**Desktop knife sharpener with a water stone**

**Who needs it, and why**
- Repair cafés, makerspaces and small kitchens that want a repeatable stone-ground edge without a skilled hand.
- The user clamps a blade, starts the machine, and turns the blade over for its second side.

**What it must do**
- Stroke the edge over a flat water stone at 20° a side.
- Wet the stone steadily and lead the dirty water away.
- Show its state, and be set from the front.
- Have a stop switch that cuts power to the motors.

**Targets**
- Blades: 1.5 to 2.5 mm thick, 22 to 24 mm from spine to edge, up to 120 mm long.
- Blade with its clamping parts: up to 0.3 kg.
- Strokes with a bare blade: at least 80 mm along the stone and 20 mm across it, at 100 mm/s.
- Driving force on each axis: 26 N continuous, 50 N peak.
- Edge pressure: set by hand, up to at least 12 N.
- Strength: 20 N up from the stone together with 20 N fore and aft.
- Water: 10 to 40 mL/min.
- Space ready for work, its own hoses included: 450 mm wide, 380 mm deep, 150 mm high.
- Mass: 4.5 kg at most.

**Must fit**
- A 24 V DC adapter with a 5.5 × 2.5 mm plug; 22 W at work.
- The user's water bottle, and a waste hose of 8 mm bore.

**Environment**
- Indoor bench, with splashes and abrasive slurry. The electronics must stay dry.

**Volume and cost**
- 20 machines a year.
- A cheap product: cost comes before finish. Processes and suppliers are open.

## Design

**What the edge does to the machine**

1. **Load case.** The stone pushes the edge up with 20 N while drag pulls it fore or aft with 20 N. The edge lies well ahead of whatever guides it, so levers matter more than the forces themselves.

**Blade, stone and pressure**

2. **The blade moves and the stone stays.** Moving the stone instead would carry a 176 mm wide tray through 80 mm, about 256 mm in all. That fits the bench, but the water would surge at every reversal and the feed and drain hoses would flex. With a fixed stone, no cable or hose runs to the gantry or carriage.

3. **Springs press the edge, not a motor.** A driven upright axis needs a third axis motor, a moving cable and force control. Instead the blade plate floats by 8 mm under two springs of 0.56 N/mm. A hollow 1 mm deep in the stone then changes the pressure by only 1.1 N. Two knobs set the springs. The price is that the edge never leaves the stone, even in homing.

4. **One miniature rail guides the float.** Sliding the plate's 27 mm bosses on the spring posts would be cheaper. Printed bores need about 0.2 mm of play a side, and 0.4/27 is 0.85° of rock, straight into the bevel. A size 9 rail takes the pitch. The edge lies up to 78 mm ahead of the springs that press it down and 34 mm below the rail's block, which makes 20 N × 78 mm + 20 N × 34 mm = 2.2 N m, against 7.4 N m. The posts stand clear and only carry the adjusters.

5. **The holder sets the angle.** Its seat slopes at 20°. A 3 mm stainless jaw clamps the blade up against it, and the jaw's tip is ground underneath at the same angle, so it runs level over the stone. A ledge under the plate, with a tongue in the plate's lower edge, takes the stone's forces. Four turn clamps keep the holder on the plate.

**Two motors, two rods each way**

6. **Drive.** Both motors of the CoreXY drive sit on the frame. A 16-tooth GT2 pulley gives 32 mm a turn, so 100 mm/s along one axis is 188 rpm. If both axes need 50 N at once, one motor gives 50 N × 5.1 mm = 0.26 N m. NEMA 17 motors rated 0.42 N m at 1.7 A hold about 0.3 N m at the 1.2 A chosen here. The belts run on two levels 10 mm apart, so they cross without touching.

7. **X rods.** Two 8 mm hardened rods stand 34 mm apart, with 229 mm free. The edge is up to 90 mm ahead of their middle and 14 mm below them, so the front rod carries 20/2 + 20 × (90 + 14)/34 = 71 N. As a pinned beam it sees 71 × 229/4 over 50 mm³, or 81 MPa; even unhardened shaft steel yields only above 300. Its two ball bushes share the 71 N, against 274 N each.

8. **Y rods.** The left rod is the master, in reamed seats. The right one lies in level slots with 1.4 mm of travel. It is locked once the gantry has run from end to end, so errors in the frame's width can't jam it. A front bush sees at most 20/2 + 20 × (99 + 36)/32.7 = 93 N, and its rod 93 × 145/4 over 50 mm³, or 67 MPa. Wipers at the gantry's front alone would leave six of the eight ball bushes open to slurry, so every bush has one at its outer end.

**A frame of prints and two beams**

9. **Structure.** A frame wholly of slotted extrusion would still need printed seats for rods, motors and idlers. Two 25 mm aluminium beams therefore join two printed sides. Each side is three prints drawn together by M4 tie rods, so each can be printed the way up that suits it.

10. **Belt tension.** The motors slide 2.5 mm in slots. A jack screw behind each sets the tension and holds it.

**Water in, slurry out**

11. **Pump.** A gravity drip varies with the bottle's level and needs the bottle up high. A peristaltic pump meters by its speed, and only the hose gets wet inside. Its rollers leave 2.8 mm for two hose walls of 1.6 mm, which shuts the hose. At an estimated 0.49 mL a turn, 90 rpm gives 44 mL/min.

12. **Drip rail and tray.** The rail hangs 37.5 mm over the stone on a jointed arm, and blade and holder pass beneath it. The stone stands 4 mm above the tray's rims, so a blade can overhang. Two gutters lead to a sloping sump and a barbed spigot.

**Dry electronics**

13. **Control box.** It stands at the front, leaning 15° towards the user. A 40 mm fan under its floor blows past the three drivers. A bare vent in the lid would let splashes fall on them, so a hood is glued into it. The hood's mouth looks down the slope, away from the stone. Neck and mouth each leave the air 31.4 × 10.4 = 327 mm², and a drop from the roof's edge lands 10.4 × tan 15° = 2.8 mm in front of the sill. The dial's shaft has 0.7 mm of room round it, where water would run in. A greased rubber ring in the lid closes it, and centres the lid before its screws are tightened. The lid's rim covers the display's glass by 1 mm all round, and neutral silicone fills the 0.2 mm between them. The stop rocker cuts the motor rail and leaves the logic alive.

**How it is made**
- 44 different pieces are printed in PETG, which stands water. At 20 machines a year, moulds for them would never pay.
- The seats of the ball bushes, the X rods and the left Y rod are reamed. Carriage and gantry ends stand with their bushes' bores upright.
- Beams are sawn and tapped. Spools and adjuster sleeves are turned. The jaw is laser-cut, tapped and ground.
- Screws that thread into prints run in brass inserts.

**Bought**
- Three stepper motors, rods, ball bushes, miniature rail, belts, pulleys and idlers.
- Stone, pump hose, syringe barrel (it damps the pump's pulses), driver modules, display, fan and switches.

**Leads and hoses**
- Motor leads run along the front. Spare length hangs as a tied coil on two hooks.
- Motors, supply, fan and home switches each have a kind of plug that fits no other kind's socket.
- The feed hose follows the arm.

**Order of assembly**
1. Build the left side, push in beams and bars, and close with the right side.
2. Fit tray and stone.
3. Build the gantry round the carriage, lower it in, slide in the Y rods and lock them.
4. Set axles and idlers, fit motors, thread and clamp the belts, and tension them.
5. Add plate, springs and knobs, then control box and arm.
6. Build the pump, lay its hose in the open track, and slide the lid down over the hose's ends.

For service, the holder comes off forward with the clamps upright and the plate lifted. The arm lifts clear once its ball knob is loosened.

**Check against the brief**
- Blade sizes: met. The holder takes 1 to 3 mm, 20 to 27 mm and 140 mm.
- 20° a side: to be tested. At 12 N the X rods alone may take up to 0.65° off it, reckoned with pinned ends. The buyer has yet to say if that is too much; if so, the rods must be stiffer.
- 0.3 kg: met. Its 3 N is small beside the 20 N load case.
- Strokes: met with a bare blade, 220 − 120 = 100 mm along and at least 26 mm across, against 80 and 20.
- 100 mm/s, 26 N and 50 N: enough holding torque; to be tested at speed, with the drag of four wipers on each axis.
- 12 N of pressure: met. It takes 12/1.12 = 10.7 mm of the springs' 12.5 mm, with 1.8 mm of float left for any blade.
- 20 N with 20 N: rods, bushes and rail have margin; the prints are to be tested.
- 10 to 40 mL/min: to be tested.
- Space: met, about 387 × 337 × 135 mm against 450 × 380 × 150.
- Mass: estimated at 3.9 kg, to be weighed.
- Adapter plug, waste hose and stop: met, by a 5.5 × 2.5 mm socket, a 9 mm spigot and the rocker. 22 W: to be tested.
- Water bottle: not shown. The intake hose ends 14 mm above the bench; its reach into the bottle must be settled with the buyer.
- State and settings: display and dial face the user; their software isn't shown.
- Dry electronics: to be tested with splashes, also at the leads' slots in the control box's left and rear walls, and for the drivers' temperature. The vent's hood leaves 327 of its 490 mm², and the gaps round the dial's shaft and the display's glass are closed.
- Cost: not costed; parts and print hours must be priced before release.

**Weak spots**
- Handles. Blade, handle and stroke share about 220 mm between the motor pedestals, so an ordinary handle leaves a long blade little or no stroke. This stays open: the buyer must name the knives, or the pedestals must stand further apart.
- Only the controller limits the forward stroke. It halts the gantry 26 to 32 mm from the rear stop, by the blade's height, with the edge still about 2 mm from the stone's front. If it is set for too low a blade, the edge drops off the stone. The halt must therefore be fixed at 26 mm for all blades, which still gives the stroke asked for.
- A worn stone has to be packed up with plastic sheet.

design.py (build123d, millimetres) builds the pieces and their assembly, and ends with product, the parts list, where each made piece names the folder of its shop programs. Its other words: bodies: what moves as one, the first standing still; joins: how the copies of a body hold; joints: a tree, each at 0 in the pose drawn; after: joints that move first; stops: copies that meet at the end of a range; couples: gears, screws, belts and cables; springs: their two ends; cables: drawn only; order: each copy with the way it comes from, and how far; show: about six seconds of the product at work; along: threaded on before the wire is fixed; beside: lies by the product; in_place: wound, tied or threaded where it sits; yearly: how many are made in a year; spec: the ratings, loads, sizes and flows of such a product; turn: leaves its place by turning; drives: what moves each axis; tools: tool points with their payload; tolerances: datums, sizes and fits that matter, by piece. Part 1 of 4:

FILE: design.py
"""CoreXY water-stone knife sharpener.

x runs to the right from the middle of the frame, y to the rear from its front, z up from the bench.
A pair of numbers is a span (from, to). Handed pieces are drawn for the right side and mirrored.
"""
import math

from build123d import *


EDGE = 1  # broken edges of the large prints
FINE = 0.5  # broken edges of the small ones, and the lead-in of bores
PLAY = 0.2  # a side, between printed faces
PRESS = 0.06  # on diameter, where a piece is pressed into a print
GLUE = 0.06  # on diameter, round a pin that is glued in a reamed hole
STRETCH = 0.3  # on diameter, where rubber grips
CLEAR = {2: 2.4, 3: 3.4, 4: 4.5, 5: 5.5}  # clearance holes
HEAD_ROOM = {2: 4.6, 3: 6.4, 4: 8.4, 5: 9.4}  # counterbores
PITCH = {2: 0.4, 3: 0.5, 4: 0.7, 5: 0.8, 6: 1}
ROD = 8  # guide rods and cross bars, h6

UP, DOWN, RIGHT, LEFT, BACK, FORE = (0, 0, 1), (0, 0, -1), (1, 0, 0), (-1, 0, 0), (0, 1, 0), (0, -1, 0)
HANDS = (-1, 1)  # left, right
STANDING = (Align.CENTER, Align.CENTER, Align.MIN)
HANGING = (Align.CENTER, Align.CENTER, Align.MAX)
CUT = Mode.SUBTRACT
END_ROOM = 0.7  # behind the ends of the cross bars, for the scatter of the frame's width


# ---------------------------------------------------------------- features

def middle(span):
    return (span[0] + span[1]) / 2


def length(span):
    return span[1] - span[0]


def around(centre, width):
    return centre - width / 2, centre + width / 2


def grown(span, by):
    return span[0] - by, span[1] + by


def handed(hand, span):
    return tuple(sorted(hand * end for end in span))


def facing(point, way):
    """A place whose z axis points along way."""
    return Location(Plane(origin=point, z_dir=way))


def block(x, y, z, edge=0, mode=Mode.ADD):
    """A box between three spans, its edges broken."""
    with BuildPart(mode=Mode.PRIVATE) as box:
        with Locations((middle(x), middle(y), middle(z))):
            Box(length(x), length(y), length(z))
        if edge:
            chamfer(box.edges(), edge)
    add(box.part, mode=mode)


def prism(axis, outline, span, edge=0, mode=Mode.ADD):
    """An outline in the two other coordinates, extruded over a span of the axis."""
    plane = {"x": Plane.YZ.offset(span[0]), "y": Plane.XZ.offset(-span[1]), "z": Plane.XY.offset(span[0])}[axis]
    with BuildPart(mode=Mode.PRIVATE) as bar:
        with BuildSketch(plane):
            Polygon(*outline, align=None)
        extrude(amount=length(span), dir=plane.z_dir)
        if edge:
            chamfer(bar.edges(), edge)
    add(bar.part, mode=mode)


def turned(profile, place=Location(), mode=Mode.ADD):
    """A half section of (radius, height) points, revolved about the z axis of place."""
    with BuildPart(mode=Mode.PRIVATE) as body:
        with BuildSketch(Plane.XZ):
            Polygon(*profile, align=None)
        revolve(axis=Axis.Z)
    with Locations(place):
        add(body.part, mode=mode)


def boss(point, way, d, height, edge=0):
    """A round boss that stands on point."""
    top = [(d / 2, height - edge), (d / 2 - edge, height)] if edge else [(d / 2, height)]
    turned([(0, 0), (d / 2, 0), *top, (0, height)], facing(point, way))


def bore(point, way, d, depth, lead=0):
    """A hole from point on a face that looks along way."""
    mouth = [(d / 2 + lead, 0), (d / 2, -lead)] if lead else [(d / 2, 0)]
    turned([(0, 0), *mouth, (d / 2, -depth), (0, -depth)], facing(point, way), CUT)


def bush_seat(point, way, d, depth):
    """A tight bore with a lead-in, whose floor is a cone of 45 degrees that prints without support."""
    r = (d - PRESS) / 2
    turned([(0, 0), (r + FINE, 0), (r, -FINE), (r, -depth), (0, -depth - r)], facing(point, way), CUT)


def screw_hole(seat, way, d, grip, sunk=0):
    """A clearance hole under a screw's seat, and the counterbore over it."""
    bore(seat, way, CLEAR[d], grip)
    if sunk:
        bore(Vector(seat) + Vector(way) * sunk, way, HEAD_ROOM[d], sunk)


def insert_hole(point, way, d, depth):
    """The hole of a heat-set insert."""
    bore(point, way, d + 1, depth)


def slot(point, turn, travel, width, span):
    """An upright slot through a span of z."""
    with BuildSketch(Plane.XY.offset(span[0]), mode=Mode.PRIVATE) as plan:
        with Locations(point):
            SlotCenterToCenter(travel, width, rotation=turn)
    extrude(plan.sketch, amount=length(span), mode=CUT)


def hexagon(across_flats, span, mode=Mode.ADD, at=(0, 0)):
    with BuildPart(mode=Mode.PRIVATE) as bar:
        with BuildSketch(Plane.XY.offset(span[0])):
            with Locations(at):
                RegularPolygon(across_flats / 2, 6, major_radius=False)
        extrude(amount=length(span))
    add(bar.part, mode=mode)


def flutes(d, span, count, width, depth):
    """Round finger grooves along a knob."""
    radius = (width ** 2 / 4 + depth ** 2) / (2 * depth)
    with BuildSketch(Plane.XY.offset(span[0]), mode=Mode.PRIVATE) as plan:
        with PolarLocations(d / 2 - depth + radius, count):
            Circle(radius)
    extrude(plan.sketch, amount=length(span), mode=CUT)


def flat_bore(d, across_flat, span):
    """A bore for a shaft whose flat looks along +y."""
    with BuildSketch(Plane.XY.offset(span[0]), mode=Mode.PRIVATE) as plan:
        Circle(d / 2)
        with Locations((0, across_flat - d / 2)):
            Rectangle(d, d, align=(Align.CENTER, Align.MIN), mode=CUT)
    extrude(plan.sketch, amount=length(span), mode=CUT)


def clipped(x, y, corners):
    """A rectangle with its corners cut off by the four sizes, anticlockwise from (low x, low y)."""
    outline = []
    for (px, py), (sx, sy), c in zip(((x[0], y[0]), (x[1], y[0]), (x[1], y[1]), (x[0], y[1])),
                                     ((1, 1), (-1, 1), (-1, -1), (1, -1)), corners):
        pair = [(px, py + sy * c), (px + sx * c, py)]
        outline += (pair if sx == sy else pair[::-1]) if c else [(px, py)]
    return outline


# ---------------------------------------------------------------- standard parts

CAP_HEAD = {2: (3.8, 1.5), 3: (5.5, 2.5), 4: (7, 3), 5: (8.5, 4)}  # ISO 4762: diameter, key
BUTTON_HEAD = {3: (5.7, 1.65, 2), 4: (7.6, 2.2, 2.5)}  # ISO 7380: diameter, height, key
BUTTON_FLANGE = (9.4, 0.8)  # ISO 7380-2 M4: diameter, thickness
SUNK_HEAD = (6.72, 1.86, 2)  # ISO 10642 M3: diameter, height, key
HEX_HEAD = {4: (7, 2.8), 5: (8, 3.5)}  # ISO 4017: across flats, height
WASHER = (4.3, 9, 0.8)  # ISO 7089 M4
FRICTION_WASHER, SQUEEZE = (3.2, 6, 2), 0.2  # rubber; how far it is pressed at rest
LARGE_WASHER = (5.3, 15, 1)  # ISO 7093 M5
LOCK_NUT = {3: (5.5, 2.4, 4), 4: (7, 3.2, 5)}  # ISO 10511: across flats, hexagon, over all
SPRING_WASHER = (3.2, 7, 0.5)  # DIN 137 M3
MAGNET_DISC, MAGNET_SUNK = (5, 2), 0.3
BUSH_LOCK, BUSH_SUNK = (12, 15, 0.3), 4  # push-in retaining ring; how deep a ball bush lies behind it and a sunk wiper
FOOT = (12, 10.1, 3.5)  # top, sole, height


def shank(d, long, top=0):
    tip = 0.12 * d
    return [(0, -long), (d / 2 - tip, -long), (d / 2, tip - long), (d / 2, top)]


def make_cap_screw(d, long):
    head, key = CAP_HEAD[d]
    with BuildPart() as screw:
        turned([*shank(d, long), (head / 2, 0), (head / 2, 0.9 * d), (head / 2 - 0.08 * d, d), (0, d)])
        hexagon(key, (0.45 * d, d), CUT)
    return screw.part


def make_button_screw(d, long):
    head, height, key = BUTTON_HEAD[d]
    with BuildPart() as screw:
        with BuildSketch(Plane.XZ):
            with BuildLine():
                Polyline((0.65 * key, height), (0, height), *shank(d, long), (head / 2, 0), (head / 2, 0.15 * height))
                RadiusArc((head / 2, 0.15 * height), (0.65 * key, height), -0.6 * head)
            make_face()
        revolve(axis=Axis.Z)
        hexagon(key, (0.35 * height, height), CUT)
    return screw.part


def make_flange_screw(long):
    flange, thick = BUTTON_FLANGE
    with BuildPart() as screw:
        with Locations((0, 0, thick)):
            add(make_button_screw(4, long + thick))
        Cylinder(flange / 2, thick, align=STANDING)
    return screw.part


def make_sunk_screw(long):
    head, height, key = SUNK_HEAD
    with BuildPart() as screw:
        turned([*shank(3, long, -height), (head / 2, 0), (0, 0)])
        hexagon(key, (-0.7 * height, 0), CUT)
    return screw.part


def make_hex_bolt(d, long):
    flats, height = HEX_HEAD[d]
    with BuildPart() as bolt:
        turned([*shank(d, long), (0, 0)])
        hexagon(flats, (0, height))
    return bolt.part


def make_set_screw(d, long):
    with BuildPart() as screw:
        turned([*shank(d, long), (0, 0)])
        hexagon(d / 2, (-d, 0), CUT)
    return screw.part


def make_ring(inside, outside, height):
    with BuildPart() as ring:
        Cylinder(outside / 2, height, align=STANDING)
        Hole(inside / 2)
    return ring.part


def make_insert(d, long):
    with BuildPart() as insert:
        Cylinder((d + 1) / 2, long, align=HANGING)
        Hole(d / 2)
    return insert.part


def make_lock_nut(d):
    flats, low, high = LOCK_NUT[d]
    with BuildPart() as nut:
        hexagon(flats, (0, low))
        turned([(0, low), (flats / 2 - 0.2, low), (flats / 2 - 0.7, high), (0, high)])
        Cylinder(d / 2, high, align=STANDING, mode=CUT)
    return nut.part


def make_foot():
    with BuildPart() as foot:
        Cone(FOOT[1] / 2, FOOT[0] / 2, FOOT[2], align=HANGING)
    return foot.part


def make_rod(d, long, edge=FINE):
    with BuildPart() as rod:
        Cylinder(d / 2, long, align=STANDING)
        chamfer(rod.edges().filter_by(GeomType.CIRCLE), edge)
    return rod.part


def make_stud(d, long):
    with BuildPart() as stud:
        Cylinder(d / 2, long, align=HANGING)
    return stud.part


# ---------------------------------------------------------------- catalogue units

BUSH_SHAFT = 8  # shaft diameter (h6, hardened)
BUSH_D = 15  # outer diameter
BUSH_L = 24  # length
BUSH_SPAN = 17.5  # over the retaining ring grooves; 0 where there are none
BUSH_RING = 1.1  # groove width
BUSH_ROOT = 14.3  # groove diameter
BUSH_FLANGE = 0  # flange diameter; 0 where there is none
BUSH_FT = 0  # flange thickness
BUSH_PCD = 0  # flange holes' circle
BUSH_HOLE = 0  # flange hole
BUSH_HEAD = 0  # counterbore diameter
BUSH_SINK = 0  # counterbore depth
BUSH_OPEN = 0  # angle of the opening; 0 where the bush is closed


def make_bush_bush():
    low = (Align.CENTER, Align.CENTER, Align.MIN)
    with BuildPart() as bush:
        Cylinder(BUSH_D / 2, BUSH_L, align=low)
        chamfer(bush.edges().filter_by(GeomType.CIRCLE), BUSH_D * 0.02)
        if BUSH_SPAN:  # grooves for retaining rings
            with Locations((0, 0, BUSH_L / 2 - BUSH_SPAN / 2), (0, 0, BUSH_L / 2 + BUSH_SPAN / 2 - BUSH_RING)):
                Cylinder(BUSH_D, BUSH_RING, align=low, mode=Mode.SUBTRACT)
                Cylinder(BUSH_ROOT / 2, BUSH_RING, align=low)
        if BUSH_FLANGE:
            Cylinder(BUSH_FLANGE / 2, BUSH_FT, align=low)
            with Locations(Plane.XY.rotated((180, 0, 0))):
                with PolarLocations(BUSH_PCD / 2, 4, 45):
                    CounterBoreHole(BUSH_HOLE / 2, BUSH_HEAD / 2, BUSH_SINK, BUSH_FT)
        with Locations((0, 0, 0), (0, 0, BUSH_L - BUSH_D * 0.03)):  # the end seals lie a little inside the sleeve
            Cylinder(BUSH_D * 0.3 + BUSH_SHAFT * 0.2, BUSH_D * 0.03, align=low, mode=Mode.SUBTRACT)
        Cylinder(BUSH_SHAFT / 2 + 0.02, BUSH_L, align=low, mode=Mode.SUBTRACT)
        if BUSH_OPEN:  # a wedge cut away for the shaft's supports
            with BuildSketch():
                Polygon((0, 0), (-BUSH_D * math.tan(math.radians(BUSH_OPEN / 2)), -BUSH_D), (BUSH_D * math.tan(math.radians(BUSH_OPEN / 2)), -BUSH_D), align=None)
            extrude(amount=BUSH_L, mode=Mode.SUBTRACT)
    return bush.part.moved(Location((0, 0, -BUSH_FT)))  # the flange's seat comes to z = 0


RAIL9_L = 55  # rail length; cut to order
RAIL9_WR = 9  # rail width
RAIL9_HR = 6.5  # rail height
RAIL9_WAIST = 7.4  # rail width between the ball tracks
RAIL9_PITCH = 20  # rail holes' pitch
RAIL9_END = 5  # least distance from a rail hole to the rail's end
RAIL9_HOLE = 3.5  # rail's screw hole
RAIL9_HEAD = 6  # counterbore diameter
RAIL9_SINK = 3.5  # counterbore depth
RAIL9_H = 10  # height from the rail's underside to the carriage's top
RAIL9_GAP = 2  # carriage's height above the rail's underside
RAIL9_W = 20  # carriage width
RAIL9_LC = 28.9  # carriage length over its end caps
RAIL9_LB = 18.9  # length of its steel block
RAIL9_BX = 10  # carriage holes' pitch along the rail
RAIL9_BY = 15  # carriage holes' pitch across
RAIL9_TH = 3  # carriage holes' thread
RAIL9_DEEP = 3  # carriage holes' thread depth


def rail9_bar(long, play, mode=Mode.ADD):
    """The rail's section, grown by the play, along x."""
    w, n, h = RAIL9_WR / 2 + play, RAIL9_WAIST / 2 + play, RAIL9_HR
    side = [(w, -play), (w, h * 0.45), (n, h * 0.58), (n, h * 0.68), (w, h * 0.8), (w, h * 0.95 + play), (w - h * 0.05, h + play)]
    prism("x", side + [(-y, z) for y, z in reversed(side)], around(0, long), mode=mode)


def make_rail9_rail():
    count = int((RAIL9_L - 2 * RAIL9_END) // RAIL9_PITCH) + 1
    with BuildPart() as rail:
        rail9_bar(RAIL9_L, 0)
        with Locations((0, 0, RAIL9_HR)):
            with GridLocations(RAIL9_PITCH, 1, count, 1):
                CounterBoreHole(RAIL9_HOLE / 2, RAIL9_HEAD / 2, RAIL9_SINK)
    return rail.part


def make_rail9_carriage():
    with BuildPart() as carriage:
        block(around(0, RAIL9_LB), around(0, RAIL9_W), (RAIL9_GAP, RAIL9_H), 0.2)
        block(around(0, RAIL9_LC), around(0, RAIL9_W - 0.6), (RAIL9_GAP, RAIL9_H - 0.4))  # the plastic end caps
        rail9_bar(RAIL9_LC, 0.15, CUT)
        with Locations((0, 0, RAIL9_H)):
            with GridLocations(RAIL9_BX, RAIL9_BY, 2, 2):
                Hole(RAIL9_TH / 2, RAIL9_DEEP)
    return carriage.part


PULLEY_TEETH = 16  # teeth
PULLEY_OD = 9.68  # diameter over the teeth
PULLEY_DEPTH = 0.75  # groove depth
PULLEY_TOP = 1.3  # groove width at the mouth
PULLEY_BOT = 1.12  # groove width at the bottom
PULLEY_ROUND = 0.5  # groove corner radius
PULLEY_FACE = 7  # width between the flanges
PULLEY_FD = 13  # flange diameter
PULLEY_FT = 1  # flange thickness
PULLEY_HUB = 13  # hub diameter
PULLEY_HUBL = 6  # hub length
PULLEY_L = 15  # length overall
PULLEY_BORE = 5  # bore, H8
PULLEY_KEYW = 0  # keyway width, 0 if none
PULLEY_KEYH = 0  # keyway depth in the hub, 0 if none
PULLEY_SCREW = 3  # set screw thread
PULLEY_SCREWL = 3  # set screw length
PULLEY_SOCKET = 1.5  # hexagon key across flats


def make_pulley_pulley():
    with BuildSketch() as groove:
        Polygon((0.3, PULLEY_TOP / 2), (-PULLEY_DEPTH, PULLEY_BOT / 2), (-PULLEY_DEPTH, -PULLEY_BOT / 2), (0.3, -PULLEY_TOP / 2), align=None)
        fillet(groove.vertices().sort_by(Axis.X)[:2], PULLEY_ROUND)
    with BuildPart() as pulley:
        with Locations((0, 0, PULLEY_HUBL)):
            Cylinder(PULLEY_OD / 2 - PULLEY_DEPTH - 0.4, PULLEY_L - PULLEY_HUBL, align=(Align.CENTER, Align.CENTER, Align.MIN))
        with Locations((0, 0, PULLEY_HUBL), (0, 0, PULLEY_L - PULLEY_FT)):
            Cylinder(PULLEY_FD / 2, PULLEY_FT, align=(Align.CENTER, Align.CENTER, Align.MIN))
        Cylinder(PULLEY_HUB / 2, PULLEY_HUBL, align=(Align.CENTER, Align.CENTER, Align.MIN))
        Cylinder(PULLEY_BORE / 2, 3 * PULLEY_L, mode=Mode.SUBTRACT)
        if PULLEY_KEYW:
            with Locations((PULLEY_BORE / 4 + PULLEY_KEYH / 2, 0, 0)):
                Box(PULLEY_BORE / 2 + PULLEY_KEYH, PULLEY_KEYW, 3 * PULLEY_L, mode=Mode.SUBTRACT)
        for turn in (0, 90):  # threaded holes for the set screws
            with Locations(Location((0, 0, PULLEY_HUBL / 2), (0, 0, turn)) * Location((0, 0, 0), (0, 90, 0))):
                Cylinder(PULLEY_SCREW / 2 + 0.03, PULLEY_HUB, align=(Align.CENTER, Align.CENTER, Align.MIN), mode=Mode.SUBTRACT)
        with BuildSketch(Plane.XY.offset(PULLEY_HUBL + PULLEY_FT)):
            Circle(PULLEY_OD / 2)
            Circle(PULLEY_OD / 2 - PULLEY_DEPTH - 0.4, mode=Mode.SUBTRACT)
            with PolarLocations(PULLEY_OD / 2, PULLEY_TEETH):
                add(groove.sketch, mode=Mode.SUBTRACT)
        extrude(amount=PULLEY_FACE)
    return pulley.part


def make_pulley_set_screws():
    with BuildPart() as screws:
        for turn, start in ((0, PULLEY_BORE / 2 + PULLEY_KEYH), (90, PULLEY_BORE / 2)):  # one bears on the key, if any, the other on the shaft
            with BuildSketch(Plane(Location((0, 0, PULLEY_HUBL / 2), (0, 0, turn)) * Location((start, 0, 0), (0, 90, 0)))):
                Circle(PULLEY_SCREW / 2)
            extrude(amount=PULLEY_SCREWL)
            with BuildSketch(Plane(Location((0, 0, PULLEY_HUBL / 2), (0, 0, turn)) * Location((start + PULLEY_SCREWL, 0, 0), (0, 90, 0)))):
                RegularPolygon(PULLEY_SOCKET / 2, 6, major_radius=False)
            extrude(amount=-PULLEY_SCREWL / 2, mode=Mode.SUBTRACT)
    return screws.part


TNUT_THREAD = 4  # thread diameter
TNUT_L = 10  # length of the hammer head, across the groove
TNUT_W = 5.8  # width of the head, which passes the opening
TNUT_B = 3.1  # thickness under the lips
TNUT_BEVEL = 1  # bevel at the head's lower ends
TNUT_RIB = 1.3  # height of the neck that stands in the opening


def make_tnut_nut():
    with BuildPart() as nut:
        with BuildSketch(Plane.YZ):
            with BuildLine():
                Polyline((-TNUT_L / 2, 0), (-TNUT_L / 2, TNUT_BEVEL - TNUT_B), (TNUT_BEVEL - TNUT_L / 2, -TNUT_B), (TNUT_L / 2 - TNUT_BEVEL, -TNUT_B), (TNUT_L / 2, TNUT_BEVEL - TNUT_B), (TNUT_L / 2, 0), close=True)
            make_face()
        extrude(amount=TNUT_W / 2, both=True)
        with BuildSketch() as plan:
            Rectangle(TNUT_W, TNUT_L)
            fillet([v for v in plan.vertices() if v.X * v.Y > 0], TNUT_W * 0.45)  # two corners are round, so that it can turn one way
        extrude(amount=-TNUT_B, mode=Mode.INTERSECT)
        with BuildSketch() as neck:
            Rectangle(TNUT_W, TNUT_W)
            fillet([v for v in neck.vertices() if v.X * v.Y > 0], TNUT_W * 0.45)  # the neck's other corners stop it at a quarter turn
        extrude(amount=TNUT_RIB)
        Cylinder(TNUT_THREAD / 2, 4 * TNUT_B, mode=Mode.SUBTRACT)
    return nut.part


ENCODER_W = 12  # body width
ENCODER_DEEP = 13.2  # body length, across the rows of pins
ENCODER_H = 6.5  # from the board to the seat behind the panel
ENCODER_BUSH = 7  # bush's thread, 0.75 pitch
ENCODER_BUSH_L = 7  # bush's length
ENCODER_SHAFT = 6  # shaft's diameter
ENCODER_SHAFT_L = 20  # shaft's end above the seat
ENCODER_FLAT = 4.5  # shaft across its flat
ENCODER_FLAT_L = 10  # flat's length
ENCODER_PINS = [(-2.5, -7.5), (0, -7.5), (2.5, -7.5), (-2.5, 7), (2.5, 7)]  # pins' places: A, C, B, then the switch's two
ENCODER_LUG = 5.6  # holding lugs' distance from the axis, along x


def make_encoder_body():
    down = (Align.CENTER, Align.CENTER, Align.MAX)
    with BuildPart() as body:
        Box(ENCODER_W - 0.8, ENCODER_DEEP, ENCODER_H, align=down)
        chamfer(body.edges().filter_by(Axis.Z), 0.8)
        Box(ENCODER_W, 9, 1, align=down)  # the steel frame, folded down at both sides
        with Locations(*[(s * (ENCODER_W / 2 - 0.3), 0, 0) for s in (-1, 1)]):
            Box(0.6, 5, ENCODER_H - 1, align=down)
        with Locations(*[(s * ENCODER_LUG, 0, -ENCODER_H + 2) for s in (-1, 1)]):
            Box(0.6, 2.1, 5, align=down)  # lugs through the board
        for x, y in ENCODER_PINS:
            side = math.copysign(1, y)
            with Locations((x, y - side * 1.3, -ENCODER_H + 1.5)):
                Box(0.8, 3, 0.4)
            with Locations((x, y, -ENCODER_H + 1.7)):
                Box(0.8, 0.4, 5.2, align=down)
        Cylinder(ENCODER_BUSH / 2, ENCODER_BUSH_L, align=(Align.CENTER, Align.CENTER, Align.MIN))
        chamfer(body.edges().group_by(Axis.Z)[-1], 0.4)
        with Locations((0, 0, -3)):
            Cylinder(2.55, ENCODER_BUSH_L + 3, align=(Align.CENTER, Align.CENTER, Align.MIN), mode=Mode.SUBTRACT)
    return body.part


def make_encoder_shaft():
    up, shoulder = (Align.CENTER, Align.CENTER, Align.MIN), ENCODER_BUSH_L + 0.55
    with BuildPart() as shaft:
        with Locations((0, 0, -2.4)):
            Cylinder(2.5, shoulder + 3, align=up)  # the neck that runs in the bush
        with Locations((0, 0, shoulder)):
            Cylinder(ENCODER_SHAFT / 2, ENCODER_SHAFT_L - shoulder, align=up)
        chamfer(shaft.edges().group_by(Axis.Z)[-1], 0.5)
        with Locations((0, ENCODER_FLAT - ENCODER_SHAFT / 2, ENCODER_SHAFT_L - ENCODER_FLAT_L)):
            Box(ENCODER_SHAFT, ENCODER_SHAFT, ENCODER_FLAT_L, align=(Align.CENTER, Align.MIN, Align.MIN), mode=Mode.SUBTRACT)
    return shaft.part


INLET_PIN = 2.45  # centre pin
INLET_MOUTH = 5.7  # opening for the plug
INLET_FLANGE = 10.8  # flange diameter
INLET_FLANGE_H = 2  # flange height
INLET_NECK = 8  # major diameter of the neck's thread
INLET_PITCH = 0.75  # its pitch
INLET_FLATS = 7.2  # across the neck's two flats
INLET_LEN = 11  # neck length behind the panel's front
INLET_DEEP = 10  # depth that the plug enters
INLET_PANEL = 2  # panel thickness as drawn
INLET_NUT = 10  # nut, across flats
INLET_NUT_H = 2.5  # nut height
INLET_TAGS = [[0, 0], [0, -2.6], [0, 2.6]]  # solder tags, as [x, y]: centre pin, sleeve, switch
INLET_TAG = [2.2, 0.4, 4.5]  # tag: width, thickness, length


def make_inlet_body():
    with BuildPart() as body:
        Cylinder(INLET_NECK / 2, INLET_LEN, align=(Align.CENTER, Align.CENTER, Align.MAX))
        Box(INLET_NECK, INLET_FLATS, 2 * INLET_LEN, mode=Mode.INTERSECT)  # two flats keep it from turning
        Cylinder(INLET_FLANGE / 2, INLET_FLANGE_H, align=(Align.CENTER, Align.CENTER, Align.MIN))
        chamfer(body.edges().group_by(Axis.Z)[-1], 0.5)
        with Locations((0, 0, INLET_FLANGE_H)):
            Cylinder(INLET_MOUTH / 2, INLET_DEEP, align=(Align.CENTER, Align.CENTER, Align.MAX), mode=Mode.SUBTRACT)
    return body.part


def make_inlet_metal():
    wide, thick, long = INLET_TAG
    with BuildPart() as metal:
        with Locations((0, 0, INLET_FLANGE_H - INLET_DEEP)):
            Cylinder(INLET_PIN / 2, INLET_DEEP - 1, align=(Align.CENTER, Align.CENTER, Align.MIN))
        fillet(metal.edges().group_by(Axis.Z)[-1], 0.3 * INLET_PIN)
        for x, y in INLET_TAGS:
            with Locations((x, y, -INLET_LEN - long / 2)):
                Box(wide, thick, long)
            with Locations(Location((x, y, -INLET_LEN - 0.65 * long), (90, 0, 0))):
                Cylinder(0.28 * wide, 2, mode=Mode.SUBTRACT)  # wire eye
    return metal.part


def make_inlet_nut():
    with BuildPart() as nut:
        with BuildSketch(Plane.XY.offset(-INLET_PANEL)):
            RegularPolygon(INLET_NUT / 2, 6, major_radius=False, rotation=30)
            Circle(INLET_NECK / 2 + 0.02, mode=Mode.SUBTRACT)
        extrude(amount=-INLET_NUT_H)
    return nut.part


ROCKER_L = 21  # rim length, in front of the panel
ROCKER_W = 15  # rim width
ROCKER_RIM = 2  # rim thickness
ROCKER_CUT_L = 19.2  # cut-out length
ROCKER_CUT_W = 13  # cut-out width
ROCKER_PANEL_MIN = 0.8  # thinnest panel
ROCKER_PANEL_MAX = 2.5  # thickest panel
ROCKER_DEPTH = 12.5  # body depth behind the panel's front, without the tabs
ROCKER_TILT = 10  # tilt of the rocker to either side
ROCKER_TAB_W = 4.8  # width of the push-on tabs
ROCKER_TAB_L = 7.5  # length of the tabs
ROCKER_TABS = [[0, 0], [7, 0]]  # tabs' places, x and y


def make_rocker_housing():
    with BuildPart() as housing:
        with Locations((0, 0, ROCKER_RIM / 2)):
            Box(ROCKER_L, ROCKER_W, ROCKER_RIM)
        fillet(housing.edges().filter_by(Axis.Z), 1)
        chamfer(housing.faces().sort_by(Axis.Z)[-1].edges(), 0.5)
        with Locations((0, 0, -ROCKER_DEPTH / 2)):
            Box(ROCKER_CUT_L - 0.3, ROCKER_CUT_W - 0.3, ROCKER_DEPTH)
        with BuildSketch(Plane.XZ):  # snap wedges at both ends; their slopes take every panel thickness
            end = ROCKER_CUT_L / 2 - 0.2
            Polygon((end, -ROCKER_PANEL_MIN), (end + 0.75, -ROCKER_PANEL_MAX - 0.4), (end, -ROCKER_DEPTH * 0.65), align=None)
            mirror(about=Plane.YZ)
        extrude(amount=ROCKER_CUT_W * 0.22, both=True)
        with Locations((0, 0, -2.5 - ROCKER_L / 10)):  # well for the rocker
            Box(ROCKER_CUT_L - 2.3, ROCKER_CUT_W - 1.7, ROCKER_L, align=(Align.CENTER, Align.CENTER, Align.MIN), mode=Mode.SUBTRACT)
        with Locations(Location((0, 0, ROCKER_RIM / 2), (90, 0, 0))):
            Cylinder(0.65, ROCKER_CUT_W - 0.8, mode=Mode.SUBTRACT)  # the rocker's pivots snap in here
        with Locations(*[(x, y, -ROCKER_DEPTH - ROCKER_TAB_L / 2) for x, y in ROCKER_TABS]):
            Box(0.8, ROCKER_TAB_W, ROCKER_TAB_L)
        with Locations(*[Location((x, y, -ROCKER_DEPTH - ROCKER_TAB_L * 0.6), (0, 90, 0)) for x, y in ROCKER_TABS]):
            Cylinder(ROCKER_TAB_W / 7, 2, mode=Mode.SUBTRACT)
    return housing.part


def make_rocker_rocker():
    r, slope = ROCKER_CUT_L / 2 - 1.3, math.tan(math.radians(ROCKER_TILT))
    top = ROCKER_RIM / 2 + 0.3  # height of the V's bottom above the pivot
    with BuildPart() as level:
        with BuildSketch(Plane.XZ):
            Circle(r)
            Polygon((0, top), (r, top + r * slope), (r, -2), (-r, -2), (-r, top + r * slope), align=None, mode=Mode.INTERSECT)
        extrude(amount=ROCKER_CUT_W / 2 - 1, both=True)
        with Locations(Location((0, 0, 0), (90, 0, 0))):
            Cylinder(0.6, ROCKER_CUT_W - 0.9)
        with BuildSketch(Plane(Location((0.55 * r, 0, top + 0.55 * r * slope), (0, -ROCKER_TILT, 0)))):
            Rectangle(r * 0.4, 0.6)  # I: on
        extrude(amount=-0.2, mode=Mode.SUBTRACT)
        with BuildSketch(Plane(Location((-0.55 * r, 0, top + 0.55 * r * slope), (0, ROCKER_TILT, 0)))):
            Circle(r * 0.2)  # O: off
            Circle(r * 0.2 - 0.5, mode=Mode.SUBTRACT)
        extrude(amount=-0.2, mode=Mode.SUBTRACT)
    with BuildPart() as rocker:
        with Locations(Location((0, 0, ROCKER_RIM / 2), (0, -ROCKER_TILT, 0))):
            add(level.part)
    return rocker.part


FAN_S = 40  # side of the square frame
FAN_T = 10  # depth of the frame
FAN_P = 32  # pitch of the four screw holes
FAN_HOLE = 3.5  # screw hole
FAN_FL = 5  # thickness of each of the two flanges
FAN_BORE = 37.4  # air duct's inner diameter
FAN_HUB = 21  # rotor hub's diameter
FAN_BLADES = 7  # blades
FAN_ARMS = 3  # struts that hold the motor
FAN_ARM = 2  # depth of the struts
FAN_WIRE = 1.2  # lead's outer diameter


def make_fan_frame():
    with BuildPart() as frame:
        with BuildSketch(Plane.XY, Plane.XY.offset(FAN_T - FAN_FL)):
            RectangleRounded(FAN_S, FAN_S, (FAN_S - FAN_P) * 0.42)
        extrude(amount=FAN_FL)
        with Locations((0, 0, FAN_T / 2)):
            Cylinder(FAN_S / 2 - 0.2, FAN_T)
            Cylinder(FAN_BORE / 2, FAN_T, mode=Mode.SUBTRACT)
        with Locations((0, 0, FAN_ARM / 2)):
            Cylinder(FAN_HUB / 2, FAN_ARM)  # motor's base, with the circuit board inside
        reach = (FAN_BORE + 1 - FAN_HUB) / 2 + 1
        for k in range(FAN_ARMS):
            with Locations(Location((0, 0, 0), (0, 0, 360 / FAN_ARMS * k - 90)) * Location((FAN_HUB / 2 - 1 + reach / 2, 0, FAN_ARM / 2))):
                Box(reach, 2 * FAN_WIRE + 1.4, FAN_ARM)
        with Locations(*[(x, y, FAN_T / 2) for x in (-FAN_P / 2, FAN_P / 2) for y in (-FAN_P / 2, FAN_P / 2)]):
            Cylinder(FAN_HOLE / 2, FAN_T, mode=Mode.SUBTRACT)
        with Locations((0, -FAN_HUB / 2 + 1 - FAN_S / 2, FAN_WIRE / 2)):
            Box(2 * FAN_WIRE + 0.1, FAN_S, FAN_WIRE + 0.1, mode=Mode.SUBTRACT)  # the leads' channel, out through the flange
    return frame.part


def make_fan_rotor():
    low, high = FAN_ARM + 0.4, FAN_T - 0.5
    tall, tip = high - low - 0.8, FAN_BORE / 2 - 0.012 * FAN_S - 0.1
    with BuildPart() as blade:
        for r, lean in ((FAN_HUB / 2 - 0.6, 48), (tip + 2, 28)):
            c, s = math.cos(math.radians(lean)), math.sin(math.radians(lean))
            half = tall / s / 2 * 0.94
            with BuildSketch(Plane((r, 0, (low + high) / 2), (0, c, s), (1, 0, 0))):
                with BuildLine():
                    ThreePointArc((-half, 0), (0, half * 0.14 + 0.5 + FAN_S / 150), (half, 0))
                    ThreePointArc((half, 0), (0, half * 0.14), (-half, 0))
                make_face()
        loft()
        with Locations((0, 0, (low + high) / 2)):
            Cylinder(tip, high - low, mode=Mode.INTERSECT)
    with BuildPart() as rotor:
        with Locations((0, 0, (low + high) / 2)):
            Cylinder(FAN_HUB / 2, high - low)
        fillet(rotor.edges().group_by(Axis.Z)[-1], FAN_HUB * 0.04)
        for k in range(FAN_BLADES):
            add(blade.part.rotate(Axis.Z, 360 / FAN_BLADES * k))
    return rotor.part


# ---------------------------------------------------------------- stepper motor
# NEMA 17: 42 square, four M3 on 31, pilot 22, shaft 5 with a flat. The flange is z = 0, the plug looks to -y.

MOTOR = 42
MOTOR_LONG = 40
MOTOR_SCREWS = 31
MOTOR_THREAD = 4.5  # depth of the flange's tapped holes
MOTOR_PILOT = (22, 2)
MOTOR_SHAFT = (5, 24, 4.5)  # diameter, length, across the flat
STACK = (-31, -8)  # laminations
CAP_CORNER, STACK_CORNER = 4, 7
NAMEPLATE = 0.3
MOTOR_EYE = 9  # opening over the shaft's rear end
STATOR_BORE, STATOR_YOKE = 22.2, 35
POLE, POLE_SHOE = 3.6, (7.4, 1.4)  # neck; shoe's width and thickness
COIL = (7.2, 3.4, 2.5)  # width, depth, overhang at each end
ROTOR_D, ROTOR_TEETH, ROTOR_GROOVE, MAGNET = 22, 50, 0.7, 2
MOTOR_BEARING = (16, 5)  # 625
BEARINGS_AT = (-6, -37.5)
MOTOR_TIE = (6.5, 2.2, 33)  # through screws: head, its height, length
HOOD = (15, 5, (-39.7, -34))  # width, reach, span
SOCKET = (14, 5.5, (-34, -28))
PLUG = (12.5, 3.5, (-33.2, -28.8))
WIRE_PITCH = 2.8
MOTOR_CORNERS = [(sx * MOTOR_SCREWS / 2, sy * MOTOR_SCREWS / 2) for sx in HANDS for sy in HANDS]


def motor_slice(corner, span):
    prism("z", clipped(around(0, MOTOR), around(0, MOTOR), [corner] * 4), span)


def make_motor_front_cap():
    with BuildPart() as cap:
        motor_slice(CAP_CORNER, (STACK[1], 0))
        boss((0, 0, 0), UP, *MOTOR_PILOT, edge=0.3)
        turned([(MOTOR_BEARING[0] / 2 + 2, STACK[1]), (STATOR_YOKE / 2, STACK[1]), (STATOR_YOKE / 2, -3),
                (MOTOR_BEARING[0] / 2 + 2, -3)], mode=CUT)
        bore((0, 0, STACK[1]), DOWN, MOTOR_BEARING[0], BEARINGS_AT[0] + MOTOR_BEARING[1] - STACK[1])
        Hole(MOTOR_EYE / 2)
        with Locations(*MOTOR_CORNERS):
            Hole(3 / 2)
    return cap.part


def make_motor_stator():
    with BuildPart() as stator:
        motor_slice(STACK_CORNER, STACK)
        with BuildSketch(Plane.XY.offset(STACK[0])):
            Circle(STATOR_YOKE / 2)
            with PolarLocations(STATOR_BORE / 2, 8):
                Rectangle(MOTOR, POLE, align=(Align.MIN, Align.CENTER), mode=CUT)
                Rectangle(2 * POLE_SHOE[1], POLE_SHOE[0], mode=CUT)
            Circle(STATOR_BORE / 2)
            with Locations(*MOTOR_CORNERS):
                Circle(CLEAR[3] / 2)
        extrude(amount=length(STACK), mode=CUT)
    return stator.part


def make_motor_coils():
    wide, deep, over = COIL
    with BuildPart() as coils:
        with BuildSketch(Plane.YZ.offset(STATOR_BORE / 2 + POLE_SHOE[1]), mode=Mode.PRIVATE) as turn:
            with Locations((0, middle(STACK))):
                RectangleRounded(wide, length(STACK) + 2 * over, over)
                Rectangle(POLE, length(STACK), mode=CUT)
        coil = extrude(turn.sketch, amount=deep, mode=Mode.PRIVATE)
        with PolarLocations(0, 8):
            add(coil)
    return coils.part


def make_motor_rear_cap():
    back = NAMEPLATE - MOTOR_LONG
    with BuildPart() as cap:
        motor_slice(CAP_CORNER, (back, STACK[0]))
        block(around(0, HOOD[0]), (-MOTOR / 2 - HOOD[1], -MOTOR / 2 + EDGE), HOOD[2], FINE)
        turned([(MOTOR_BEARING[0] / 2 + 2, STACK[0]), (STATOR_YOKE / 2, STACK[0]), (STATOR_YOKE / 2, back + 3),
                (MOTOR_BEARING[0] / 2 + 2, back + 3)], mode=CUT)
        bore((0, 0, STACK[0]), UP, MOTOR_BEARING[0], STACK[0] - BEARINGS_AT[1] + 0.3)  # the rear bearing floats
        Hole(MOTOR_EYE / 2)
        for x, y in MOTOR_CORNERS:
            bore((x, y, back), DOWN, MOTOR_TIE[0] + 2 * PLAY, MOTOR_TIE[1] - NAMEPLATE)
            bore((x, y, back), DOWN, CLEAR[3], MOTOR_LONG)
    return cap.part


def make_motor_nameplate():
    span = around(0, MOTOR - 2 * EDGE)
    with BuildPart() as plate:
        prism("z", clipped(span, span, [CAP_CORNER - FINE] * 4), (-MOTOR_LONG, NAMEPLATE - MOTOR_LONG))
        Hole(MOTOR_EYE / 2)
        with Locations(*MOTOR_CORNERS):
            Hole(MOTOR_TIE[0] / 2 + PLAY)
    return plate.part


def make_motor_screws():
    head, height, long = MOTOR_TIE
    seat = height - MOTOR_LONG
    with BuildPart() as screws:
        for x, y in MOTOR_CORNERS:
            boss((x, y, seat), UP, 3, long)
            boss((x, y, seat), DOWN, head, height, FINE)
            hexagon(2, (-MOTOR_LONG, seat - FINE), CUT, (x, y))
    return screws.part


def make_motor_bearings():
    d, wide = MOTOR_BEARING
    with BuildPart() as bearings:
        for z in BEARINGS_AT:
            boss((0, 0, z), UP, d, wide)
        Hole(MOTOR_SHAFT[0] / 2 + 0.02)
    return bearings.part


def make_motor_rotor():
    d, long, flat = MOTOR_SHAFT
    cup = (length(STACK) - MAGNET) / 2
    with BuildPart() as rotor:
        for z, turn in ((STACK[0], 0), (STACK[1] - cup, 180 / ROTOR_TEETH)):  # the cups stand half a tooth apart
            with BuildSketch(Plane.XY.offset(z)):
                Circle(ROTOR_D / 2)
                with PolarLocations(ROTOR_D / 2, ROTOR_TEETH, turn):
                    Rectangle(2 * ROTOR_GROOVE, ROTOR_GROOVE, mode=CUT)
            extrude(amount=cup)
        boss((0, 0, STACK[0] + cup), UP, ROTOR_D - 2 * MAGNET, MAGNET)
        boss((0, 0, BEARINGS_AT[1]), UP, d, long - BEARINGS_AT[1], 0.3)
        block(around(0, d), (flat - d / 2, d), (MOTOR_PILOT[1] + EDGE, long), mode=CUT)
    return rotor.part


def make_motor_socket():
    with BuildPart() as socket:
        block(around(0, SOCKET[0]), (-MOTOR / 2 - SOCKET[1], -MOTOR / 2), SOCKET[2], 0.3)
        block(around(0, PLUG[0]), (-MOTOR / 2 - SOCKET[1] - PLUG[1], -MOTOR / 2 - EDGE), PLUG[2], 0.3)
        for k in range(4):
            bore(((k - 1.5) * WIRE_PITCH, -MOTOR / 2 - SOCKET[1] - PLUG[1], middle(PLUG[2])), FORE, 2, 2)
    return socket.part


# ---------------------------------------------------------------- frame

UNDER = 2  # underside of the frame
INNER, OUTER = 114, 160  # the corners' sides
FRONT, REAR = 1, 244
BEAM = 25  # square extrusion with a 6 mm slot in each face
BEAM_SLOT = [(3.1, 0), (3.1, 1.6), (6.5, 1.6), (6.5, 4), (3.2, 7.3)]  # half width, depth
BEAM_CORE, BEAM_THREAD = 4.2, 15  # M5 at both ends
FRONT_BEAM, REAR_BEAM = (FRONT + BEAM / 2, 37.5), (REAR - BEAM / 2, 19.5)  # y, z
BEAM_BACK, BEAM_TOP = FRONT + BEAM, FRONT_BEAM[1] + BEAM / 2
BEAM_GRIP = 6  # solid print under the end screw's large washer, which bears 2 N m with 13 MPa
BEAM_SINK = LARGE_WASHER[1] + 2 * PLAY
SLOT_GRIP, LONG_GRIP = 4, 8  # print under the heads of the screws in hammer nuts
KEY = (7, 5.8, (0.5, 6.5))  # keys in the slots: length, width, depths

PEDESTAL_IN, PEDESTAL_BACK, PEDESTAL_TOP = 111.5, 85, 69
MOTOR_AT = (134, 51.5)
MOTOR_PLATE = 4
TENSION = 2.5  # the motors' travel in their slots
# A jack screw behind each motor sets the belt's tension from outside and holds it. The flange's screws only keep the motor down
# on their wave washers
JACK_LUG = (around(MOTOR_AT[0], 16), (MOTOR_AT[1] + MOTOR / 2 + TENSION, PEDESTAL_BACK), (PEDESTAL_TOP - 2 * EDGE, 78))
JACK_Z, JACK_LONG = 73.5, 16
CHAMBER = ((INNER, 154), (30, PEDESTAL_BACK), (44, PEDESTAL_TOP - MOTOR_PLATE))  # round the pulley
NICHE = ((PEDESTAL_IN, 122), (BEAM_BACK, 71.5), (UNDER, 41.5))
DOCK = ((INNER, 147), (73.5, PEDESTAL_BACK), (7, 45.5))  # takes the gantry's end at full travel
FLOOR_IN, FLOOR_TOP = 108, DOCK[2][0]
PAD = (14, 28)  # heights between which the cross rod's pad runs out
WALL_IN, WALL_TOP = DOCK[0][1], 44
TAPER_FROM = 190  # the floor narrows to the rear corner
TONGUE = ((124, 140), 4)  # floor tongues
CORNER_FRONT, CORNER_TOP = 217, 45
TIE_X, TIE_Z, TIE_LONG, TIE_SEAT = 153.5, (8, 36), 165, 237  # M4 rods through each side
NUT_ROOM = 11.5
Y_ROD, Y_ROD_SPAN = (132, 18), (4, 222)  # x, z
# The left Y rod is the master, in reamed seats. The right one lies in level slots, finds its place when the gantry is run
# from end to end, and is then locked by its set screw
Y_FLOAT, Y_SLOT = 1.4, ROD + GLUE
Y_SET_SCREW = 60  # from below
X_RODS, X_ROD_Z, X_ROD_LONG = (157, 191), 39, 280
CROSS_ROD, CROSS_ROD_LONG = (79.5, 7.5), 225  # y, z
REAR_BAR, REAR_BAR_LONG = (230, 39.5), 240
COLLAR = (14, 8)  # diameter, width
FEET = ((147, 14), (134, 231))
FOOT_SEAT = FOOT[2]

BELT_RADIUS = 5.1  # pitch radius of 16 teeth GT2
REAR_AXLES = [(MOTOR_AT[0], REAR_BAR[0]), (MOTOR_AT[0] - 2 * BELT_RADIUS, REAR_BAR[0])]
AXLE_SEAT, ROOF, AXLE_LONG = 71, 4.5, 35  # the axles are studs; lock nuts on the roofs clamp the stacks
AXLE_TOP = AXLE_SEAT + LOCK_NUT[3][2] + FINE
HOUSING_X, HOUSING_CORNER = (INNER, 161.5), 5
HOUSING_ROOM = ((116.5, 141.5), (CORNER_FRONT, 237.5))
BELT_WINDOW = 5
DOWEL, DOWEL_AT = (8, 3), (151, 228)

PUMP_SCREWS = ((78, 23), (110, 23))  # y, z in the left side
HOLDER_SCREWS = ((122, 33), (138, 33))  # x, z behind the right rear corner
# Home is at the rear left, where a mounted blade still lies on the stone. Y is homed first.
REED = (5, 17)  # sealed home switches; each closes about 5 mm before the end stop
X_HOME, Y_HOME = (-110, 176, 27.5), (-141, CORNER_FRONT + PLAY, 32)  # their noses
PILLAR = (7.6, 10, X_HOME[2] + EDGE)  # on the left side's floor, round the X switch: width, depth, top
WIRE_WAY, WIRE_DEEP = (-122, -116.5), 3  # a groove behind and under the left side, in which both pairs are glued


def beam_outline():
    half = BEAM / 2
    side = [(-half + EDGE / 2, half)] + [(-w, half - d) for w, d in BEAM_SLOT]
    side += [(-u, v) for u, v in reversed(side)]
    outline = []
    for _ in range(4):
        outline += side
        side = [(v, -u) for u, v in side]
    return outline


def make_beam():
    with BuildPart() as beam:
        prism("x", beam_outline(), (-INNER, INNER))
        bore((INNER, 0, 0), RIGHT, BEAM_CORE, 2 * INNER)
        for hand in HANDS:
            bore((hand * INNER, 0, 0), (hand, 0, 0), 5, BEAM_THREAD)
    return beam.part


def beam_seat(y, z):
    """Two keys for the beam's slots, and the hole of its end screw."""
    long, wide, (shallow, deep) = KEY
    x = (INNER - long, INNER + 2 * EDGE)
    block(x, around(y, wide), (z + BEAM / 2 - deep, z + BEAM / 2 - shallow), FINE)
    block(x, (y - BEAM / 2 + shallow, y - BEAM / 2 + deep), around(z, wide), FINE)
    screw_hole((INNER + BEAM_GRIP, y, z), RIGHT, 5, BEAM_GRIP)
    bore((OUTER, y, z), RIGHT, BEAM_SINK, OUTER - INNER - BEAM_GRIP, FINE)


def foot_seat(x, y):
    bore((x, y, UNDER), DOWN, FOOT[0] + 2 * PLAY, FOOT_SEAT - UNDER)


def y_rod_slot(span):
    with BuildSketch(Plane.XZ.offset(-span[1]), mode=Mode.PRIVATE) as section:
        with Locations(Y_ROD):
            SlotCenterToCenter(Y_FLOAT, Y_SLOT)
    extrude(section.sketch, amount=length(span), mode=CUT)


def wire_way(y):
    block(WIRE_WAY, y, (UNDER, UNDER + WIRE_DEEP), mode=CUT)

def front_corner():
    """What both front corners share."""
    with BuildPart(mode=Mode.PRIVATE) as corner:
        block((INNER, OUTER), (FRONT, CHAMBER[1][0]), (UNDER, BEAM_TOP), EDGE)
        prism("z", clipped((PEDESTAL_IN, OUTER), (BEAM_BACK, PEDESTAL_BACK), (INNER - PEDESTAL_IN, 0, 0, 0)),
              (UNDER, PEDESTAL_TOP), EDGE)
        prism("y", [(FLOOR_IN, UNDER), (INNER, UNDER), (INNER, PAD[1]), (PEDESTAL_IN, PAD[1]), (FLOOR_IN, PAD[0])],
              (NICHE[1][1], PEDESTAL_BACK), FINE)
        block(*JACK_LUG, EDGE)
        insert_hole((MOTOR_AT[0], JACK_LUG[1][0], JACK_Z), FORE, 3, 6)
        screw_hole((MOTOR_AT[0], PEDESTAL_BACK, JACK_Z), BACK, 3, length(JACK_LUG[1]))
        for room in (NICHE, CHAMBER, DOCK):
            block(*room, mode=CUT)
        block((FLOOR_IN, INNER), (DOCK[1][0], PEDESTAL_BACK), around(X_ROD_Z, ROD + 2 * EDGE), mode=CUT)
        block(grown(TONGUE[0], PLAY), (PEDESTAL_BACK - TONGUE[1] - PLAY, PEDESTAL_BACK), (UNDER, FLOOR_TOP), mode=CUT)
        beam_seat(*FRONT_BEAM)
        plate = (CHAMBER[2][1], PEDESTAL_TOP)
        slot(MOTOR_AT, 90, TENSION, MOTOR_PILOT[0] + 2 * PLAY, plate)
        for x, y in MOTOR_CORNERS:  # the key reaches the motor's screws from below
            slot((MOTOR_AT[0] + x, MOTOR_AT[1] + y), 90, TENSION, CLEAR[3], plate)
            slot((MOTOR_AT[0] + x, MOTOR_AT[1] + y), 90, TENSION, SPRING_WASHER[1] + 2 * PLAY, (UNDER, CHAMBER[2][0]))
        bore((Y_ROD[0], FRONT, Y_ROD[1]), FORE, ROD, PEDESTAL_BACK, FINE)
        bore((Y_ROD[0], DOCK[1][0], Y_ROD[1]), BACK, BUSH_D + EDGE, 1.5)  # room for the wiper
        insert_hole((Y_ROD[0], Y_SET_SCREW, UNDER), DOWN, 3, Y_ROD[1] - UNDER)
        bore((FLOOR_IN, *CROSS_ROD), LEFT, ROD + PLAY, CROSS_ROD_LONG / 2 - FLOOR_IN + END_ROOM, FINE)
        for z in TIE_Z:
            insert_hole((TIE_X, PEDESTAL_BACK, z), BACK, 4, 7.5)
        foot_seat(*FEET[0])
    return corner.part


def make_right_front_corner():
    with BuildPart() as corner:
        add(front_corner())
        y_rod_slot((FRONT, DOCK[1][0]))
    return corner.part


def make_left_front_corner():
    with BuildPart() as corner:
        add(front_corner())
        mirror(about=Plane.YZ, mode=Mode.REPLACE)
        wire_way((NICHE[1][1], PEDESTAL_BACK))
        insert_hole((-OUTER, *PUMP_SCREWS[0]), LEFT, 3, 7.5)
    return corner.part


def make_right_side():
    y = (PEDESTAL_BACK, CORNER_FRONT)
    with BuildPart() as side:
        block((WALL_IN, OUTER), y, (UNDER, WALL_TOP), EDGE)
        prism("z", [(FLOOR_IN, y[0]), (OUTER, y[0]), (OUTER, y[1]), (INNER, y[1]), (FLOOR_IN, TAPER_FROM)],
              (UNDER, FLOOR_TOP), EDGE)
        block(TONGUE[0], grown(y, TONGUE[1]), (UNDER, FLOOR_TOP), FINE)
        for z in TIE_Z:
            bore((TIE_X, y[0], z), FORE, CLEAR[4], length(y))
    return side.part


def make_left_side():
    with BuildPart() as side:
        add(make_right_side())
        mirror(about=Plane.YZ, mode=Mode.REPLACE)
        insert_hole((-OUTER, *PUMP_SCREWS[1]), LEFT, 3, 7.5)
        (x, y, z), (wide, deep, top) = X_HOME, PILLAR
        block(around(x, wide), around(y, deep), (UNDER, top), FINE)
        bore((x, y, UNDER), DOWN, REED[0] + PLAY, z - UNDER)
        block((WIRE_WAY[0], x), around(y, REED[0] - EDGE), (UNDER, UNDER + WIRE_DEEP), mode=CUT)
        wire_way((PEDESTAL_BACK, CORNER_FRONT))
    return side.part


def rear_corner():
    block((INNER, OUTER), (CORNER_FRONT, REAR), (UNDER, CORNER_TOP), EDGE)
    block(grown(TONGUE[0], PLAY), (CORNER_FRONT, CORNER_FRONT + TONGUE[1] + PLAY), (UNDER, FLOOR_TOP + PLAY), mode=CUT)
    beam_seat(*REAR_BEAM)
    bore((Y_ROD[0], CORNER_FRONT, Y_ROD[1]), FORE, ROD, Y_ROD_SPAN[1] - CORNER_FRONT, FINE)
    bore((INNER, *REAR_BAR), LEFT, ROD + PLAY, REAR_BAR_LONG / 2 - INNER + END_ROOM, FINE)
    for z in TIE_Z:
        bore((TIE_X, CORNER_FRONT, z), FORE, CLEAR[4], REAR - CORNER_FRONT)
    for z in ((UNDER, REAR_BEAM[1]), around(TIE_Z[1], NUT_ROOM)):
        block((TIE_X - NUT_ROOM / 2, OUTER), (TIE_SEAT, REAR), z, mode=CUT)
    for x, y in REAR_AXLES:
        insert_hole((x, y, CORNER_TOP), UP, 3, 5.5)
    bore((*DOWEL_AT, CORNER_TOP), UP, DOWEL[0] + 2 * PLAY, DOWEL[1] + FINE, FINE)
    foot_seat(*FEET[1])


def make_right_rear_corner():
    with BuildPart() as corner:
        rear_corner()
        y_rod_slot((CORNER_FRONT, Y_ROD_SPAN[1]))
        for x, z in HOLDER_SCREWS:
            insert_hole((x, REAR, z), BACK, 3, 7.5)
    return corner.part


def make_left_rear_corner():
    with BuildPart() as corner:
        rear_corner()
        mirror(about=Plane.YZ, mode=Mode.REPLACE)
        turned([(0, 0), (ROD / 2, 0), (0, 0.3 * ROD)], facing((-Y_ROD[0], Y_ROD_SPAN[1], Y_ROD[1]), BACK), CUT)  # the drill's point
        x, _, z = Y_HOME
        bore((x, CORNER_FRONT, z), FORE, REED[0] + PLAY, REAR - CORNER_FRONT, 0.3)
        block((x, WIRE_WAY[1]), (REAR - WIRE_DEEP, REAR), around(z, REED[0] - EDGE), mode=CUT)
        block(WIRE_WAY, (REAR - WIRE_DEEP, REAR), (UNDER, z), mode=CUT)
        wire_way((CORNER_FRONT, REAR))
    return corner.part


def make_right_idler_housing():
    room = (CORNER_TOP, AXLE_SEAT - ROOF)
    with BuildPart() as housing:
        prism("z", clipped(HOUSING_X, (CORNER_FRONT, REAR), (HOUSING_CORNER, 0, 0, HOUSING_CORNER)),
              (CORNER_TOP, AXLE_SEAT), EDGE)
        boss((*DOWEL_AT, CORNER_TOP), DOWN, *DOWEL, edge=FINE)
        block(*HOUSING_ROOM, room, mode=CUT)
        block((HOUSING_X[0], HOUSING_ROOM[0][0]), (HOUSING_ROOM[1][1] - BELT_WINDOW, HOUSING_ROOM[1][1]), room, mode=CUT)
        for x, y in REAR_AXLES:
            bore((x, y, room[1]), DOWN, CLEAR[3], ROOF, 0.3)
    return housing.part


def make_left_idler_housing():
    with BuildPart() as housing:
        add(make_right_idler_housing())
        mirror(about=Plane.YZ, mode=Mode.REPLACE)
    return housing.part


def make_collar():
    d, wide = COLLAR
    with BuildPart() as collar:
        Cylinder(d / 2, wide)
        chamfer(collar.edges().filter_by(GeomType.CIRCLE), FINE)
        Hole(ROD / 2 + 0.02)
        bore((d / 2, 0, 0), RIGHT, 4, d / 2)
    return collar.part


# The holder of the stone's dressing plate, behind the right rear corner.
HOLDER_X, HOLDER_Z, HOLDER_DEEP = (98, 142), (37, 74), 7
HOLDER_RIM = (2, 3)  # at the side; at the bottom
DRESSER = (40, 4, 29)
DRESSER_AT = (HOLDER_X[0] + HOLDER_RIM[0] + PLAY, REAR + PLAY, HOLDER_Z[0] + HOLDER_RIM[1])
DRESSER_LIP, FINGER = 1.2, 18  # at the open end the plate is lifted over a lip, by a finger in a notch of the back wall


def make_plate_holder():
    y, pocket, (x, _, z) = (REAR, REAR + HOLDER_DEEP), (REAR, REAR + DRESSER[1] + 2 * PLAY), DRESSER_AT
    top = z + DRESSER[2] + DRESSER_LIP + 2 * PLAY
    with BuildPart() as holder:
        block(HOLDER_X, y, HOLDER_Z, EDGE)
        block((INNER + EDGE, HOLDER_X[1]), y, (HOLDER_SCREWS[0][1] - 5, z + DRESSER_LIP), EDGE)
        block(grown((x, x + DRESSER[0]), PLAY), pocket, (z, top), mode=CUT)
        block((x, HOLDER_X[1]), pocket, (z + DRESSER_LIP, top), mode=CUT)
        bore((HOLDER_X[1], y[1], middle((z, top))), BACK, FINGER, HOLDER_DEEP)
        for at, high in HOLDER_SCREWS:
            screw_hole((at, REAR + 4, high), BACK, 3, 4, HOLDER_DEEP - 4)
    return holder.part


def make_dressing_plate():
    with BuildPart() as plate:
        Box(*DRESSER, align=(Align.MIN, Align.MIN, Align.MIN))
        chamfer(plate.edges(), FINE)
    return plate.part


# ---------------------------------------------------------------- belts and idlers
# GT2, 6 wide. Belt A (left motor) runs on the upper level, belt B on the lower.

BELT_WIDE, BELT_PITCH = 6, 2
BELT_BACK, BELT_LAND, BELT_TIP = 0.38, 0.25, 0.95  # from the pitch line
TOOTH = (1.3, 0.7)  # width at root and tip
WRAP_RUN = 4  # teeth are left off where the belt wraps a wheel
CROSS_RUN = 203.6  # the runs to the carriage
GANTRY_AXLES = [(REAR_AXLES[1][0], CROSS_RUN - BELT_RADIUS), (REAR_AXLES[1][0], CROSS_RUN + BELT_RADIUS)]
IDLER = (13, 8.5, 0.8)  # flange, width, flange's thickness
IDLER_SLEEVE = (3.05, 5.4, IDLER[1])  # its bearings' inner rings, which are flush: bore, diameter, length
IDLER_SMOOTH = 9.4
SPACER = (3.2, 5, 1.5)  # between each idler and the print, so that it clears its neighbour's spool by 0.7
STACK_Z = (CORNER_TOP, AXLE_SEAT - ROOF)
LEVEL = {-1: STACK_Z[1] - SPACER[2] - IDLER[1] / 2, 1: STACK_Z[0] + SPACER[2] + IDLER[1] / 2}  # by the side of the belt's motor
SPOOL = (3.2, 6, length(STACK_Z) - SPACER[2] - IDLER[1])  # bore, diameter, length
SPOOL_FLANGE = (12, 0.8)
SPOOL_NOSE = (SPOOL[1] - SPACER[1]) / 2  # chamfer, so that it bears on the inner ring only


def toothed(start, way, inward, long):
    """The toothed side of a straight run, as points."""
    start, way, inward = Vector(start), Vector(way), Vector(inward)
    points = []
    for k in range(int(long / BELT_PITCH)):
        at = start + way * (k + 0.5) * BELT_PITCH
        for s, deep in ((-TOOTH[0], BELT_LAND), (-TOOTH[1], BELT_TIP), (TOOTH[1], BELT_TIP), (TOOTH[0], BELT_LAND)):
            p = at + way * s / 2 + inward * deep
            points.append((p.X, p.Y))
    return points


def make_belt():
    """Belt A's fixed course: round its motor, down the left side and across the rear."""
    (mx, my), (ax, ay), (bx, _) = (-MOTOR_AT[0], MOTOR_AT[1]), (-REAR_AXLES[0][0], REAR_AXLES[0][1]), REAR_AXLES[1]
    sides = []
    with BuildPart() as belt:
        with BuildSketch():
            with BuildLine():
                for r, teeth in ((BELT_RADIUS + BELT_BACK, False), (BELT_RADIUS - BELT_LAND, True)):
                    run = toothed((mx - BELT_RADIUS, my + WRAP_RUN), BACK, RIGHT, ay - my - 2 * WRAP_RUN) if teeth else []
                    cross = toothed((ax + WRAP_RUN, ay + BELT_RADIUS), RIGHT, FORE, bx - ax - 2 * WRAP_RUN) if teeth else []
                    sides.append(((mx + r, my + WRAP_RUN), (bx + r, ay - WRAP_RUN)))
                    Line((mx + r, my + WRAP_RUN), (mx + r, my))
                    ThreePointArc((mx + r, my), (mx, my - r), (mx - r, my))
                    Polyline((mx - r, my), *run, (ax - r, ay))
                    RadiusArc((ax - r, ay), (ax, ay + r), r)
                    Polyline((ax, ay + r), *cross, (bx, ay + r))
                    RadiusArc((bx, ay + r), (bx + r, ay), r)
                    Line((bx + r, ay), (bx + r, ay - WRAP_RUN))
                for outer, inner in zip(*sides):
                    Line(outer, inner)
            make_face()
        extrude(amount=BELT_WIDE / 2, both=True)
    return belt.part


def make_idler_sleeve():
    with BuildPart() as sleeve:
        Cylinder(IDLER_SLEEVE[1] / 2, IDLER_SLEEVE[2])
        Hole(IDLER_SLEEVE[0] / 2)
    return sleeve.part


def make_idler_wheel(teeth):
    flange, wide, thick = IDLER
    face = wide - 2 * thick
    with BuildPart() as wheel:
        Cylinder(flange / 2, wide)
        Cylinder(flange, face, mode=CUT)
        Cylinder((PULLEY_OD if teeth else IDLER_SMOOTH) / 2, face)
        if teeth:
            with PolarLocations(PULLEY_OD / 2, PULLEY_TEETH):
                Box(2 * PULLEY_DEPTH, PULLEY_BOT, face, mode=CUT)
        Hole(IDLER_SLEEVE[1] / 2 + 0.03)
    return wheel.part
